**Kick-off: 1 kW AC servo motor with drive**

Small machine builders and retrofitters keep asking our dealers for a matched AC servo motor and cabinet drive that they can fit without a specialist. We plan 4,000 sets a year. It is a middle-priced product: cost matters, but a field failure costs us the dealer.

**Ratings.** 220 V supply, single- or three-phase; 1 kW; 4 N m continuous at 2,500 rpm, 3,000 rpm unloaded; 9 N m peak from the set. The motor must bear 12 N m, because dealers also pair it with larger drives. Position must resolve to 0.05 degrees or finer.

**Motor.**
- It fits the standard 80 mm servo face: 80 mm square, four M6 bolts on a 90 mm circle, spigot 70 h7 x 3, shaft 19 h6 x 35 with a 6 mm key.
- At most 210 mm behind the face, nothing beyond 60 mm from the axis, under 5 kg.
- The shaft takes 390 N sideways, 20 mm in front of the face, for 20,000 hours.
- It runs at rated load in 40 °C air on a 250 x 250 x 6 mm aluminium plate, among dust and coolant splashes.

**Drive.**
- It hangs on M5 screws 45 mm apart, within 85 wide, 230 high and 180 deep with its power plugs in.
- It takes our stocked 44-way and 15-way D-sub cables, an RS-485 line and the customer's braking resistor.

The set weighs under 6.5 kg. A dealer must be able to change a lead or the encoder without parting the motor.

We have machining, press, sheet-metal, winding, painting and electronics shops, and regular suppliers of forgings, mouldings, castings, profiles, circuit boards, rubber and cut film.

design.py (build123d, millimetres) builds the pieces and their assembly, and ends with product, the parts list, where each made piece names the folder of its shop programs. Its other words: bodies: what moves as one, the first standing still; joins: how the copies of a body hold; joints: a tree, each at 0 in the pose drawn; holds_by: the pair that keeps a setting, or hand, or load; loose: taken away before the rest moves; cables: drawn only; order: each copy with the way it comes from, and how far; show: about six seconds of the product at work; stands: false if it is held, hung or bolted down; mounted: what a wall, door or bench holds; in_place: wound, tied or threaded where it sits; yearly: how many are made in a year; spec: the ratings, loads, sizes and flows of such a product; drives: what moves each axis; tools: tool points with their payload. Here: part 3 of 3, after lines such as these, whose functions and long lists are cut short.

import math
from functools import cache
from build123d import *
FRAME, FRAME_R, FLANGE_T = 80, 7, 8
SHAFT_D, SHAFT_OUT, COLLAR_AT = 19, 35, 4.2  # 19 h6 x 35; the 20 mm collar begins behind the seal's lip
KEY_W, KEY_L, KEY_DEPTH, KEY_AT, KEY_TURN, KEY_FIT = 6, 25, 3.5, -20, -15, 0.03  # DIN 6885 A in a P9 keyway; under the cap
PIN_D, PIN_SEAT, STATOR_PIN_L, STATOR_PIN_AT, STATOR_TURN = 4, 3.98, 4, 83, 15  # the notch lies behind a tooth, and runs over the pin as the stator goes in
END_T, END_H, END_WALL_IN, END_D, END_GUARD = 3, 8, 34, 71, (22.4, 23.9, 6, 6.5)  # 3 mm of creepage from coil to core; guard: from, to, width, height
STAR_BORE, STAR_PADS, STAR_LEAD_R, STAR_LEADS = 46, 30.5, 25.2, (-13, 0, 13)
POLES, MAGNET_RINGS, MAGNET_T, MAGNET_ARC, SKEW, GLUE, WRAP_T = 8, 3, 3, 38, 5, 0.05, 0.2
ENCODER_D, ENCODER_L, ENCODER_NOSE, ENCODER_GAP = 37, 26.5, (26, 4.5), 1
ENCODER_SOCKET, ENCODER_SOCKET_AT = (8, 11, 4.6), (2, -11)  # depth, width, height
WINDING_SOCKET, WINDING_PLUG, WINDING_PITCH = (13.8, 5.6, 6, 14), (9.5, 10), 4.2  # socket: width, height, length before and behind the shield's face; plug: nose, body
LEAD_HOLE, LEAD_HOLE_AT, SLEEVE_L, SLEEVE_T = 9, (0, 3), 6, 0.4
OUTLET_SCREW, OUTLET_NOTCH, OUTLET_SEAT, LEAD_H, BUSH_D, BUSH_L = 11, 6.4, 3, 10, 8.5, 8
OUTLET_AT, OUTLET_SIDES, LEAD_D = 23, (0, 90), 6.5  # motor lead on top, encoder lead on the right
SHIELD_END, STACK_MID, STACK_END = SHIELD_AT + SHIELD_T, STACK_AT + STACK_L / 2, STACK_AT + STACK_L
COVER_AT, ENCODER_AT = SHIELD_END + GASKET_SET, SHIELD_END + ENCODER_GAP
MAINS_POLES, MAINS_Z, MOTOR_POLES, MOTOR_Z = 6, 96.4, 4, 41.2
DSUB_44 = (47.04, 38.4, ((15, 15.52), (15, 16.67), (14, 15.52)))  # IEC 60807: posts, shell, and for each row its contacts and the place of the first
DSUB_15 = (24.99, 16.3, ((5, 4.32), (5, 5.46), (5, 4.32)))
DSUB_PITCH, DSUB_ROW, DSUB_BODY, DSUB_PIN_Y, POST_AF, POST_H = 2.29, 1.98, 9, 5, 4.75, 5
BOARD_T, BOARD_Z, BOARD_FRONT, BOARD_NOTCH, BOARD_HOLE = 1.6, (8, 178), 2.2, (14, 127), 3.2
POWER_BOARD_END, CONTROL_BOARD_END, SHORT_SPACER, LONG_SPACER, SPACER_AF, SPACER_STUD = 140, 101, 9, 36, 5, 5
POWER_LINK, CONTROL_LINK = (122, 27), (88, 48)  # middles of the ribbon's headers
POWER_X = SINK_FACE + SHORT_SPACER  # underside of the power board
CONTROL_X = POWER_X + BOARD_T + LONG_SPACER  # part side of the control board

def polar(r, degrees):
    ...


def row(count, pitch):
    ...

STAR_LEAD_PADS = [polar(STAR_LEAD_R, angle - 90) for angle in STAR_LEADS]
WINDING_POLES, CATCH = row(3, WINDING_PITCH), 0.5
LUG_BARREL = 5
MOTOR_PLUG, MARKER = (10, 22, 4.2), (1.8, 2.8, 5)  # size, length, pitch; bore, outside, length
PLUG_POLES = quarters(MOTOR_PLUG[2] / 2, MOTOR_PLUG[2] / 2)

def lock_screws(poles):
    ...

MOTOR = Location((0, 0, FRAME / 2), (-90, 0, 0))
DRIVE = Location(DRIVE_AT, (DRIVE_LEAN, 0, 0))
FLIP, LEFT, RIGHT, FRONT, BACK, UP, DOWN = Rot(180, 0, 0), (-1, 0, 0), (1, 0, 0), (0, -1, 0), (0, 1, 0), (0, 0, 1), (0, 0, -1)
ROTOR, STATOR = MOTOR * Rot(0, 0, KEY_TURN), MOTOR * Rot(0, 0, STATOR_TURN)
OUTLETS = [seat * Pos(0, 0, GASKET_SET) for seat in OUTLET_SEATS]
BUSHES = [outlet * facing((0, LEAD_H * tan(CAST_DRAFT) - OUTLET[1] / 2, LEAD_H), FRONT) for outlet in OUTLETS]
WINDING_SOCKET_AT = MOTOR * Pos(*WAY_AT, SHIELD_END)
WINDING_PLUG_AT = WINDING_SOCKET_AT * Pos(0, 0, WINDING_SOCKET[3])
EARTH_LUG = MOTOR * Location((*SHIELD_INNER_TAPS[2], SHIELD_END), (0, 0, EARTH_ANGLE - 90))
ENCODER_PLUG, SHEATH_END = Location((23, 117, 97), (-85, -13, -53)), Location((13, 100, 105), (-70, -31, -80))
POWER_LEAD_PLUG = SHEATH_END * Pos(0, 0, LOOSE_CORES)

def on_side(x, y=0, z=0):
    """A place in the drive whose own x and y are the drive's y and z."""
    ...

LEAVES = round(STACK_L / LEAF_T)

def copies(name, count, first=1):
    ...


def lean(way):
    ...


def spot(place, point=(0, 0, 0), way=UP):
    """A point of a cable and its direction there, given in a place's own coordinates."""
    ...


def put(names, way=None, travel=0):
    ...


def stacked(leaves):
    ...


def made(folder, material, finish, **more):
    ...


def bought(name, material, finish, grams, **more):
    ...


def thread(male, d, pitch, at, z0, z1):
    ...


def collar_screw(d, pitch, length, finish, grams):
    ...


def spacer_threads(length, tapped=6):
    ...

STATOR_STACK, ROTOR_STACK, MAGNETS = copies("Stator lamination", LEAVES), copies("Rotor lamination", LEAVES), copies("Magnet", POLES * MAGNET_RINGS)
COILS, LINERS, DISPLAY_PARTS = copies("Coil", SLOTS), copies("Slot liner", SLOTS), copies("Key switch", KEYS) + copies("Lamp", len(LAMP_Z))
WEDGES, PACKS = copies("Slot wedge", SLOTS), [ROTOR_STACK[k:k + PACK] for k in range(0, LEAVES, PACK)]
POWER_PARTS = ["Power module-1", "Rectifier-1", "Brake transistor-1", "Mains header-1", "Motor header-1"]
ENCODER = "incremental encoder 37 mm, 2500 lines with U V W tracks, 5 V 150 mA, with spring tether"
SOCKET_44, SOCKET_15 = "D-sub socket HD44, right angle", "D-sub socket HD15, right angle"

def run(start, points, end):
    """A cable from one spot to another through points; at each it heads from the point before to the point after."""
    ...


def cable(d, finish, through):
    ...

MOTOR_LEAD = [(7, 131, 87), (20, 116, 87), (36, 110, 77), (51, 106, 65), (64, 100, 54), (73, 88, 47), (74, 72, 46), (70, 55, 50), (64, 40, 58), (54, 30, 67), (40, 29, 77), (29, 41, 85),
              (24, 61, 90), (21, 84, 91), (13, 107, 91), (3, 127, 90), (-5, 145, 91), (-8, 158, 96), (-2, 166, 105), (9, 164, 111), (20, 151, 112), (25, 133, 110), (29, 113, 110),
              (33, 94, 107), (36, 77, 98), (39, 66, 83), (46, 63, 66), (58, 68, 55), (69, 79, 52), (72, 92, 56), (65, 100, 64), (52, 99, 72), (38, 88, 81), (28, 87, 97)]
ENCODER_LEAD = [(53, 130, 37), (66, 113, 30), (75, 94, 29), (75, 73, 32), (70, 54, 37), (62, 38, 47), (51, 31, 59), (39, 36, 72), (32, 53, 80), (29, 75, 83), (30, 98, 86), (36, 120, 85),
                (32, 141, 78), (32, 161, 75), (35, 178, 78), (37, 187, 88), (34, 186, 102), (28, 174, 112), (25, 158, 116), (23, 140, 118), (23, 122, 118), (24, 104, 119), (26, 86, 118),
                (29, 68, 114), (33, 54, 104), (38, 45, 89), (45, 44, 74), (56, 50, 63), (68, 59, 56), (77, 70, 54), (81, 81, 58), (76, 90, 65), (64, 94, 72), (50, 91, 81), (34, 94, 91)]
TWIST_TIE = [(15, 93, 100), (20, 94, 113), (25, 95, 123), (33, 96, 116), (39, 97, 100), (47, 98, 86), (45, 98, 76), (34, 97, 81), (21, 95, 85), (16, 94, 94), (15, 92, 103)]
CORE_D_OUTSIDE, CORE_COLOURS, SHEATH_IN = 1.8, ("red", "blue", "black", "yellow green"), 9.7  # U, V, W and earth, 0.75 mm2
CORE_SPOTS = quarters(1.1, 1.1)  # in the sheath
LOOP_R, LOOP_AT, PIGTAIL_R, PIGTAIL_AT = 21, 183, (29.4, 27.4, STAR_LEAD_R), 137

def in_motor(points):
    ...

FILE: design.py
def pigtail(k):
    """From the star board half way round the rear hub to the winding's socket; long enough to be clicked in before the shield goes on."""
    x, r = WINDING_POLES[k], PIGTAIL_R[k]
    way = [(*polar(r, angle), PIGTAIL_AT) for angle in range(STAR_LEADS[k] + STATOR_TURN - 75, 62 + 9 * (2 - k), 22)]
    return run(spot(STATOR, (*STAR_LEAD_PADS[k], STACK_END + END_H + BOARD_T)), in_motor(way), spot(WINDING_SOCKET_AT, (x, 0, -WINDING_SOCKET[2])))


def lead_core(k):
    """U, V or W from the winding's plug, or earth from its lug. Its loop behind the encoder lets the cover come 45 mm off."""
    start = spot(WINDING_PLUG_AT, (WINDING_POLES[k], 0, WINDING_PLUG[1])) if k < 3 else spot(EARTH_LUG, (-LUG_BARREL, 0, 3))
    rise = [] if k < 3 else [(9, 21, ENCODER_AT + 10), (9, 21, LOOP_AT - 5)]
    z, (u, v) = LOOP_AT + 2 * k, CORE_SPOTS[k]
    loop = [(*polar(LOOP_R, angle), z) for angle in (125 - 8 * k, 155, 190, 222)] + [(-7 + 1.5 * k, -19 + 0.8 * k, z - 2.5)]
    through = spot(OUTLETS[0], (u, LEAD_HOLE_AT[1] + v, -4))
    return [*run(start, in_motor(rise + loop), through), spot(OUTLETS[0], (u, LEAD_HOLE_AT[1] + v, 4)), spot(BUSHES[0], (u, v, -SHEATH_IN))]


def encoder_wires():
    """From the plug on the encoder's back, in a loop like the cores', to the encoder lead's sheath."""
    (x, y), z = ENCODER_SOCKET_AT, ENCODER_AT + ENCODER_L + ENCODER_SOCKET[2] / 2
    start = spot(MOTOR, (x - ENCODER_SOCKET[0] / 2 - 3, y, z), LEFT)
    loop = [(-13, -3, z + 0.5), (-10, 9, z + 1), (2, 13, z + 1.5), (13, 8, z + 1.5), (21, 2, z - 0.5)]
    return [*run(start, in_motor(loop), spot(OUTLETS[1], (*LEAD_HOLE_AT, -5))), spot(OUTLETS[1], (*LEAD_HOLE_AT, 4)), spot(BUSHES[1], (0, 0, -SHEATH_IN))]


def ribbon(start, points, end):
    """A flat cable, 1 mm thick."""
    return cable(1, "grey plastic", run(start, [tuple((DRIVE * Pos(*p)).position) for p in points], end))

# Supply: 220 V on three phases (5.6 A) or on one (10 A) at R, S, T -> 16 A ceramic fuses, varistors, X and Y capacitors -> rectifier -> inrush resistor and its relay -> 310 V bus, 940 uF, 4 A.
# Comparators on the bus open that relay when the mains go or the bus falls under 200 V, switch the chopper at 375 V and raise the fault line at 395 V.
# Rails: 15 V 0.67 A from a flyback on the bus (gate drivers, relay, comparators); from it a live 5 V, 0.1 A (couplers, amplifiers) and an isolated 5 V, 1.5 A at most (control, display, encoder, current sensors); from that 3.3 V 0.2 A.
# Earth: the PE terminal -> two plated posts -> the sink with its own screw, cover and rear plate; through the motor terminal and the yellow-green core to the rear shield.
# The Y capacitors return to the earthed sink through a plated post of their own.
# Motor: 0.94 N m/A, 57 V at 1000 rpm, 1.95 ohm between lines; 4.3 A cool and 4.9 A hot at 4 N m, 12 A peak for 1 s, from the 20 A power module through the U V W PE terminal (20 A) and the motor lead (4 x 0.75 mm2, both plugs 11 A). The current sensors read to 25 A. It has no brake.
# Braking resistor: outside, between P and BK, 50 ohm or more, switched by the 15 A brake transistor on the sink.
# Encoder: 5 V 150 mA and six line pairs, through the encoder lead to CN2 and its line receivers. The processor finds and stores its angle to the rotor.
# Stop button and limit switches: the machine's, on the opto inputs of CN1; without the enable input the processor's program holds the gates off, and the cabinet's contactor opens R, S, T.
# Outputs on CN1: four, 24 V 50 mA. Keys, digits and lamps: the display's pin header. Gates, fault, phase currents, bus voltage, module temperature and rails: the power ribbon.
# As packed, the leads are unplugged and the terminal plugs empty: the installer wires the mains, and joins the leads to the drive with two extension cables.
CABLES = [
    cable(LEAD_D, "#26292b rubber", run(spot(BUSHES[0], (0, 0, -SHEATH_IN)), [spot(BUSHES[0], (0, 0, BUSH_L))[1], *MOTOR_LEAD], spot(SHEATH_END))),
    cable(LEAD_D, "#303436 rubber", run(spot(BUSHES[1], (0, 0, -SHEATH_IN)), [spot(BUSHES[1], (0, 0, BUSH_L))[1], *ENCODER_LEAD], spot(ENCODER_PLUG, (0, 0, -6)))),
    *[cable(CORE_D_OUTSIDE, f"{colour} plastic", pigtail(k)) for k, colour in enumerate(CORE_COLOURS[:3])],
    *[cable(CORE_D_OUTSIDE, f"{colour} plastic", lead_core(k)) for k, colour in enumerate(CORE_COLOURS)],
    *[cable(CORE_D_OUTSIDE, f"{colour} plastic", [spot(SHEATH_END, (*a, 0)), spot(POWER_LEAD_PLUG, (*b, -MARKER[2] - 2)), spot(POWER_LEAD_PLUG, (*b, 0))])
      for colour, a, b in zip(CORE_COLOURS, CORE_SPOTS, PLUG_POLES)],
    cable(3, "grey plastic", encoder_wires()),
    cable(1.2, "black plastic", run(["frame", (16, 78, 99), BACK], TWIST_TIE, ["frame", (24, 108, 118), BACK])),
    ribbon(spot(on_side(POWER_X + BOARD_T, *POWER_LINK)), [(-32, 120, 28), (-26, 105, 37), (-20, 90, 47)], spot(on_side(CONTROL_X, *CONTROL_LINK))),
]

product = {
    "name": "AC servo motor 80ST-M04025 with 220 V drive",
    "yearly": 4000,
    "pieces": {
        "Housing": made("housing", "aluminium 6063-T6", "#1b1d1e paint"),
        "Front flange": made("front_flange", "aluminium A380", "aluminium", inside="black paint"),  # painted black, and bright only where it is machined
        "Rear shield": made("rear_shield", "aluminium A380", "black paint"),
        "Encoder cover": made("encoder_cover", "aluminium A380", "black paint"),
        "Cover gasket": made("cover_gasket", "rubber NBR", "black rubber"),
        "Lead outlet": made("lead_outlet", "PA6-GF30 V0", "black plastic"),
        "Cord grip": made("cord_grip", "PA6-GF30 V0", "black plastic"),
        "Outlet gasket": made("outlet_gasket", "rubber NBR", "black rubber"),
        "Nameplate": made("nameplate", "PET", "#d9dde0 plastic"),
        "Stator lamination": made("stator_lamination", "electrical steel M400-50A", "steel"),
        "End insulator": made("end_insulator", "PBT-GF30 V0", "#e8dfc4 plastic"),
        "Slot liner": made("slot_liner", "PET", "#efe9d5 plastic", flexible=True),  # aramid-faced polyester film, class F
        "Slot wedge": made("slot_wedge", "PBT-GF30 V0", "#d8c9a0 plastic"),
        "Star board": made("star_board", "FR4", "green plastic"),
        "Shaft": made("shaft", "steel C45", "steel"),
        "Rotor lamination": made("rotor_lamination", "electrical steel M400-50A", "steel"),
        "Balance ring": made("balance_ring", "brass C360", "brass"),
        "Shaft cap": made("shaft_cap", "LDPE", "#b9bfc0 plastic", flexible=True),
        "Heat sink": made("heat_sink", "aluminium 6063-T6", "aluminium"),
        "Drive cover": made("drive_cover", "steel DC01", "#232628 paint"),
        "Rear plate": made("rear_plate", "steel DC01", "#232628 paint"),
        "Overlay": made("overlay", "PC", "#1b1f22 plastic"),  # clear film, printed dark from behind but for the digits' window
        "Side label": made("side_label", "PET", "#d0d4d8 plastic"),
        "Insulating sheet": made("insulating_sheet", "PC V0", "black plastic"),
        "Power board": made("power_board", "FR4", "green plastic"),
        "Control board": made("control_board", "FR4", "green plastic"),
        "Display board": made("display_board", "FR4", "green plastic"),
        "Coil": bought("enamelled copper wire 0.8 mm, class F, 33 turns", "copper", "copper", 32),
        "Magnet": bought("arc magnet NdFeB N38SH, R20.3 x R17.3 x 30", "neodymium", "nickel", 8.4),
        "Magnet wrap": bought("glass fibre banding tape with epoxy", "glass fibre", "#e3dcae plastic", 4),
        "Key": bought("parallel key DIN 6885 A 6x6x25", "steel C45", "steel", 6.7),
        "Front bearing outer ring": {"bought": "BEARING 6204"},  # both bearings are sealed and greased for life
        "Front bearing inner ring": {"bought": "BEARING 6204"},
        "Rear bearing outer ring": {"bought": "BEARING 6202"},
        "Rear bearing inner ring": {"bought": "BEARING 6202"},
        "Bore circlip": bought("circlip DIN 472 47x1.75", "spring steel", "blackened steel", 7, flexible=True),
        "Shaft circlip": bought("circlip DIN 471 20x1.2", "spring steel", "blackened steel", 1.4, flexible=True),
        "Wave washer": bought("wave spring washer for a 35 mm bearing, free height 3", "spring steel", "blackened steel", 0.8, flexible=True),
        "Shaft seal": bought("radial shaft seal 19x32x7", "rubber NBR", "black rubber", 4),
        "Front O-ring": {"bought": "ORING 70x1.5", "material": "rubber NBR"},
        "Rear O-ring": {"bought": "ORING 71x1.5", "material": "rubber NBR"},
        "Encoder body": bought(ENCODER, "PBT-GF30", "black plastic", 42),
        "Encoder hub": bought(ENCODER, "stainless steel 303", "steel", 8),
        "Encoder tether": bought(ENCODER, "spring steel", "steel", 1.3),
        "Stator pin": {"bought": "ISO2338 4x4"},
        "Earth lug": bought("angled ring lug M3 for 0.75 mm2", "copper", "tin", 0.6),
        "Lead bush": bought("sealing bush for 6.5 mm cable", "rubber CR", "black rubber", 0.5),
        "Grip screw": {"bought": "TAPPING 2.2x9.5"},
        "Winding socket": bought("3-pole snap-in socket, 4.2 pitch, keyed, 600 V 11 A", "PA6 V0", "white plastic", 2),
        "Winding plug": bought("3-pole latching plug, 4.2 pitch, keyed, 600 V 11 A", "PA6 V0", "white plastic", 1.6),
        "Encoder wire plug": bought("crimp plug, 16 ways in two rows, 1 mm pitch, keyed, friction lock", "PA6 V0", "white plastic", 0.3),
        "Lead sleeve": bought("silicone sleeving 8 mm, cut to length", "silicone", "white rubber", 0.1),
        "Encoder plug": bought("D-sub plug HD15 with hood", "PVC", "#303234 plastic", 18),
        "Encoder plug shell": bought("D-sub plug HD15 with hood", "steel DC01", "nickel", 2.2),
        "Motor lead plug": bought("4-pole power plug, 4.2 pitch, high-current contacts, 600 V 11 A", "PA6 V0", "black plastic", 4),
        "Core marker": bought("wire marker sleeve for 0.75 mm2", "PVC", "white plastic", 0.05),
        "Power module": bought("intelligent power module PSS20S92F6, 600 V 20 A", "epoxy", "black plastic", 9),
        "Rectifier": bought("three-phase bridge rectifier GUO40-08NO1, 800 V 40 A", "epoxy", "black plastic", 9),
        "Brake transistor": bought("IGBT STGF15H60DF, 600 V 15 A, insulated TO-220", "epoxy", "black plastic", 2),
        "Bus capacitor": bought("electrolytic capacitor 470 uF 400 V, 105 C, snap-in, 35 x 35", "aluminium", "black plastic", 45),
        "Display header": bought("pin header 1 x 10, 2.54 pitch, right angle", "PBT-GF30 V0", "black plastic", 0.8),
        "Display socket": bought("socket strip 1 x 10, 2.54 pitch, 8.5 high", "PBT-GF30 V0", "black plastic", 0.9),
        "Key switch": bought("tactile switch 6x6x8.3, 12 V 50 mA", "PA6 V0", "black plastic", 0.4),
        "Lamp": bought("LED 3 mm, green, 2 V 20 mA, milky lens, on a spacer", "epoxy", "#8d9493 plastic", 0.2),
        "Mains header": bought("flanged header 7.5 mm, 6 poles, 400 V 20 A", "PA6 V0", "#c9c6b8 plastic", 6, threads=[thread(False, 2.5, 0.45, p, 0, -7) for p in lock_screws(MAINS_POLES)]),
        "Motor header": bought("flanged header 7.5 mm, 4 poles, 400 V 20 A", "PA6 V0", "#c9c6b8 plastic", 4, threads=[thread(False, 2.5, 0.45, p, 0, -7) for p in lock_screws(MOTOR_POLES)]),
        "Mains plug": bought("screw terminal plug 7.5 mm, 6 poles, 400 V 20 A", "PA6 V0", "#c9c6b8 plastic", 14),
        "Motor terminal plug": bought("screw terminal plug 7.5 mm, 4 poles, 400 V 20 A", "PA6 V0", "#c9c6b8 plastic", 10),
        "Locking screw": bought("captive locking screw M2.5x8", "mild steel S235", "zinc steel", 0.4, threads=[thread(True, 2.5, 0.45, (0, 0), 0, -8)]),
        "Bus header": bought("header 3.81 mm, 3 poles", "PA6 V0", "#6fbf7f plastic", 1),
        "Bus plug": bought("screw terminal plug 3.81 mm, 3 poles", "PA6 V0", "#6fbf7f plastic", 2.5),
        "Control socket": bought(SOCKET_44, "PBT-GF30 V0", "black plastic", 9),
        "Control socket shell": bought(SOCKET_44, "steel DC01", "nickel", 6, threads=[thread(False, 3, 0.5, (0, y), 0, -5) for y in row(2, DSUB_44[0])]),
        "Encoder socket": bought(SOCKET_15, "PBT-GF30 V0", "black plastic", 4),
        "Encoder socket shell": bought(SOCKET_15, "steel DC01", "nickel", 3.5, threads=[thread(False, 3, 0.5, (0, y), 0, -5) for y in row(2, DSUB_15[0])]),
        "Jack post": bought("D-sub jack post 5 mm", "brass C360", "nickel", 0.9, threads=spacer_threads(POST_H, 4)),
        "Short spacer": bought("hexagon spacer M3x9, male and female", "brass C360", "brass", 1.6, threads=spacer_threads(SHORT_SPACER)),
        "Long spacer": bought("hexagon spacer M3x36, male and female", "brass C360", "brass", 6.5, threads=spacer_threads(LONG_SPACER)),
        "Display standoff": {"bought": "STANDOFF M3x8"},
        "Clinch nut": {"bought": "CLINCH M3"},
        "Earth washer": {"bought": "ISO7089 M4"},
        # The screws of flange, shield, encoder, its cover, the outlets and the boards go in with threadlocker; module, rectifier and brake transistor lie on thermal paste.
        **{name: {"bought": "ISO4762 M4x12", "finish": "zinc steel"} for name in ("Flange screw", "Shield screw", "Encoder screw")},
        **{name: {"bought": "ISO4762 M3x8", "finish": "zinc steel"} for name in ("Encoder cover screw", "Outlet screw")},
        **{name: {"bought": "ISO7045 M3x6"} for name in ("Tether screw", "Plate screw", "Power board screw", "Control board screw", "Display screw")},
        **{name: {"bought": "ISO7045 M3x8"} for name in ("Module screw", "Transistor screw")},
        "Rectifier screw": {"bought": "ISO7045 M3x10"},
        "Side screw": {"bought": "ISO7045 M3x5", "finish": "blackened steel"},
        "Case screw": collar_screw(3, 0.5, 8, "blackened steel", 0.8),  # on masked seats, they earth the cover
        "Motor earth screw": collar_screw(3, 0.5, 6, "zinc steel", 0.7),
        "Drive earth screw": collar_screw(4, 0.7, 6, "zinc steel", 1.5),
    },
    "bodies": {
        "frame": ["Housing-1"],
        "rotor": ["Shaft-1", "Key-1", "Balance ring-1", "Balance ring-2", *ROTOR_STACK, *MAGNETS, "Magnet wrap-1", "Front bearing inner ring-1", "Rear bearing inner ring-1",
                  "Shaft circlip-1", "Encoder hub-1", "Encoder screw-1"],
        "cap": ["Shaft cap-1"],
    },
    "joins": [
        *[[sheet, "Housing-1", "press"] for sheet in STATOR_STACK],  # shrunk in
        *[[a, b, "glue"] for stack in (STATOR_STACK, *PACKS) for a, b in zip(stack, stack[1:])],  # stacked on a mandrel, and bonded under pressure before anything is wound
        ["Stator pin-1", "Housing-1", "press"],
        ["End insulator-1", STATOR_STACK[0], "glue"], ["End insulator-2", STATOR_STACK[-1], "glue"],  # by the impregnating varnish
        *[[liner, other, "glue"] for others in (COILS, WEDGES) for liner, other in zip(LINERS, others)],  # likewise
        *[[coil, "End insulator-2", "tie"] for coil in COILS],
        ["Star board-1", "End insulator-2", "glue"], *[[coil, "Star board-1", "solder"] for coil in COILS],
        *[[piece, "Shaft-1", "press"] for piece in (*ROTOR_STACK, "Balance ring-1", "Balance ring-2", "Key-1", "Front bearing inner ring-1", "Rear bearing inner ring-1")],
        *[[magnet, "Magnet wrap-1", "glue"] for magnet in MAGNETS],  # each also lies in epoxy on the sixty leaves of its pack, between two ribs
        ["Shaft seal-1", "Front flange-1", "press"],
        ["Encoder wire plug-1", "Encoder body-1", "press"], ["Winding socket-1", "Rear shield-1", "snap"], ["Winding plug-1", "Winding socket-1", "snap"],
        *[[f"Lead bush-{k}", f"Lead outlet-{k}", "press"] for k in (1, 2)], *[[sleeve, "Encoder cover-1", "press"] for sleeve in copies("Lead sleeve", 2)],
        ["Nameplate-1", "Housing-1", "glue"], ["Overlay-1", "Drive cover-1", "glue"], ["Side label-1", "Drive cover-1", "glue"], ["Insulating sheet-1", "Heat sink-1", "glue"],
        *[[nut, "Rear plate-1", "press"] for nut in copies("Clinch nut", 2)],
        *[[standoff, "Drive cover-1", "press"] for standoff in copies("Display standoff", 4)],
        *[[part, "Power board-1", "solder"] for part in POWER_PARTS + copies("Bus capacitor", 2)],
        *[[part, "Control board-1", "solder"] for part in ("Control socket-1", "Encoder socket-1", "Bus header-1", "Display header-1")],
        *[[part, "Display board-1", "solder"] for part in (*DISPLAY_PARTS, "Display socket-1")],
        ["Bus plug-1", "Bus header-1", "press"],  # held by its contact springs and two small ramps
    ],
    "joints": [
        {"name": "shaft", "type": "hinge", "on": "frame", "moves": "rotor", "at": [0, 0, FRAME / 2], "axis": [0, 1, 0]},
        {"name": "cap", "type": "slide", "on": "rotor", "moves": "cap", "at": [0, -SHAFT_OUT, FRAME / 2], "axis": [0, -1, 0], "range": [0, 45], "loose": True,
         "holds_by": ["Shaft cap-1", "Shaft-1"]},  # the shipping cap comes off before the motor runs
    ],
    "drives": [{"joint": "shaft", "by": [STATOR_STACK[LEAVES // 2], "Magnet wrap-1"], "rated": 4, "peak": 9, "speed": 15000, "brake": False}],  # 2500 rpm at rated torque, 3000 unloaded; the drive's 12 A give 9.8 N m with hot magnets, the motor bears 12
    "tools": [{"on": "Shaft-1", "at": [0, KEY_AT, FRAME / 2], "payload_kg": 39}],
    "cables": CABLES,
    "order": [
        put("Housing-1"), put("Stator pin-1", UP, 10),
        {"group": "stator", "steps": [
            *stacked(STATOR_STACK), put("End insulator-1", FRONT, 15), put("End insulator-2", BACK, 15), put(LINERS, BACK, 105),
            {"put": COILS, "in_place": "wound"}, put(WEDGES, BACK, 110), put("Star board-1", BACK, 15)]},
        put("@stator", BACK, 125),
        *[{"group": f"rotor pack {n}", "steps": [*stacked(pack), put(MAGNETS[POLES * n:POLES * (n + 1)], BACK, 35)]} for n, pack in enumerate(PACKS)],  # the magnets slide in between the ribs
        {"group": "rotor", "steps": [  # the press clocks each pack by its ribs
            put("Shaft-1"), *[put(piece, BACK, 140) for piece in ("Balance ring-1", *[f"@rotor pack {n}" for n in range(MAGNET_RINGS)], "Balance ring-2")], {"put": ["Magnet wrap-1"], "in_place": "wound"},
            put(["Rear bearing inner ring-1", "Rear bearing outer ring-1"], BACK, 40)]},
        {"group": "front end", "steps": [
            put("Front flange-1"), put("Front O-ring-1", BACK, 20), put(["Front bearing inner ring-1", "Front bearing outer ring-1"], BACK, 25), put("Bore circlip-1", BACK, 10),
            put("@rotor", BACK, 65), put("Shaft circlip-1", FRONT, 45), put("Shaft seal-1", FRONT, 45)]},  # the seal slides over a thin sleeve that covers the keyway
        put("@front end", FRONT, 170), put(copies("Flange screw", 4), FRONT, 20),
        {"group": "rear end", "steps": [put("Rear shield-1"), put("Rear O-ring-1", FRONT, 15), put("Wave washer-1", FRONT, 20), put("Winding socket-1", BACK, 12)]},
        put("@rear end", BACK, 40), put(copies("Shield screw", 4), BACK, 20),
        put("Earth lug-1", BACK, 20), put("Motor earth screw-1", BACK, 25),
        put(["Encoder body-1", "Encoder hub-1", "Encoder tether-1"], BACK, 20), put(copies("Tether screw", 2), BACK, 35), put("Encoder screw-1", BACK, 30),
        *[{"group": f"outlet {k}", "steps": [put(f"Lead outlet-{k}"), put(f"Lead bush-{k}", FRONT, 12), put(f"Cord grip-{k}", way, 12), put(copies("Grip screw", 2, 2 * k - 1), way, 18)]}
          for k, way in ((1, DOWN), (2, LEFT))],
        {"group": "rear cover", "steps": [  # the leads' crimped contacts are threaded through it, and then clicked into their two plugs
            put("Encoder cover-1"),
            *[step for k, way in ((1, UP), (2, RIGHT)) for step in (
                put(f"Lead sleeve-{k}", way, 10), put(f"Outlet gasket-{k}", way, 15), put(f"@outlet {k}", way, 15), put(copies("Outlet screw", 2, 2 * k - 1), way, 25))]]},
        put("Cover gasket-1", BACK, 35), put("Winding plug-1", BACK, 15), put("Encoder wire plug-1", LEFT, 10), put("@rear cover", BACK, 45), put(copies("Encoder cover screw", 4), BACK, 55),
        put("Key-1", spot(ROTOR, way=FRONT)[2], 15), put("Shaft cap-1", FRONT, 35), put("Nameplate-1", UP, 10),
        put(["Encoder plug-1", "Encoder plug shell-1"], UP, 30), put(copies("Core marker", 4), spot(SHEATH_END)[2], 10), put("Motor lead plug-1", spot(SHEATH_END)[2], 10),
        {"group": "rear plate", "steps": [put("Rear plate-1"), put(copies("Clinch nut", 2), LEFT, 10)]},
        {"group": "power stage", "steps": [put("Power board-1"), put(POWER_PARTS, LEFT, 15), put(copies("Bus capacitor", 2), RIGHT, 10)]},
        {"group": "controller", "steps": [put("Control board-1"), put(["Control socket-1", "Control socket shell-1"], LEFT, 15), put(["Encoder socket-1", "Encoder socket shell-1"], LEFT, 15), put("Bus header-1", LEFT, 15),
                                          put("Display header-1", RIGHT, 10)]},
        {"group": "display", "steps": [put("Display board-1"), put(DISPLAY_PARTS, lean(FRONT), 10), put("Display socket-1", lean(BACK), 10)]},
        {"group": "cover", "steps": [put("Drive cover-1"), put(copies("Display standoff", 4), lean(FRONT), 12), put("@display", lean(BACK), 145),
                                     put(copies("Display screw", 4), lean(BACK), 145), put("Overlay-1", lean(FRONT), 10)]},
        {"group": "drive", "steps": [
            put("Heat sink-1"), put("Earth washer-1", lean(FRONT), 10), put("Drive earth screw-1", lean(FRONT), 15),
            put("Insulating sheet-1", RIGHT, 15), put(copies("Short spacer", 7), RIGHT, 15),
            put("@rear plate", lean(BACK), 25), put(copies("Plate screw", 2), RIGHT, 60),
            {"put": ["@power stage"], "path": [[3, 0, 0], [9 * v for v in lean(FRONT)], [60, 0, 0]]},  # the bus capacitors slide under the plate's tab
            put([*copies("Module screw", 2), "Rectifier screw-1", "Transistor screw-1"], RIGHT, 25), put(copies("Power board screw", 3), RIGHT, 15), put(copies("Long spacer", 4), RIGHT, 15),
            put("@controller", RIGHT, 25), put(copies("Control board screw", 4), RIGHT, 15),
            put("@cover", lean(FRONT), 155), put(copies("Case screw", 2), lean(UP), 15), put(copies("Case screw", 2, 3), lean(DOWN), 15), put(copies("Side screw", 2), RIGHT, 15),
            put(copies("Jack post", 4), lean(FRONT), 15), put(["Mains plug-1", "Motor terminal plug-1", "Bus plug-1"], lean(FRONT), 15),
            put(copies("Locking screw", 4), lean(FRONT), 20), put("Side label-1", RIGHT, 10)]},
        put("@drive", LEFT, 30),
    ],
    "show": [{"move": {"cap": 45}, "seconds": 1}, {"move": {"shaft": 90}, "seconds": 0.7}, {"move": {"shaft": -180}, "seconds": 1},
             {"move": {"shaft": 1260}, "seconds": 2, "steady": True}, {"move": {"shaft": 1440}, "seconds": 0.8}, {"move": {"cap": 0}, "seconds": 0.7}],
    "stands": False,
    "mounted": ["Front flange-1", "Rear plate-1"],  # the motor is bolted to its machine, the drive to a cabinet wall
    "spec": {
        "grams": 5600,  # the motor's 4.1 kg and an estimated 1.5 kg of drive
        "volts": 220, "watts": 1000,
        "mates": [["Front flange-1", "PCD 90"]],
        "loads": [{"joint": "shaft", "newton_metres": 12}, {"on": "Shaft-1", "newtons": 390, "way": [0, 0, -1], "at": [0, KEY_AT, FRAME / 2]}],
    },
}
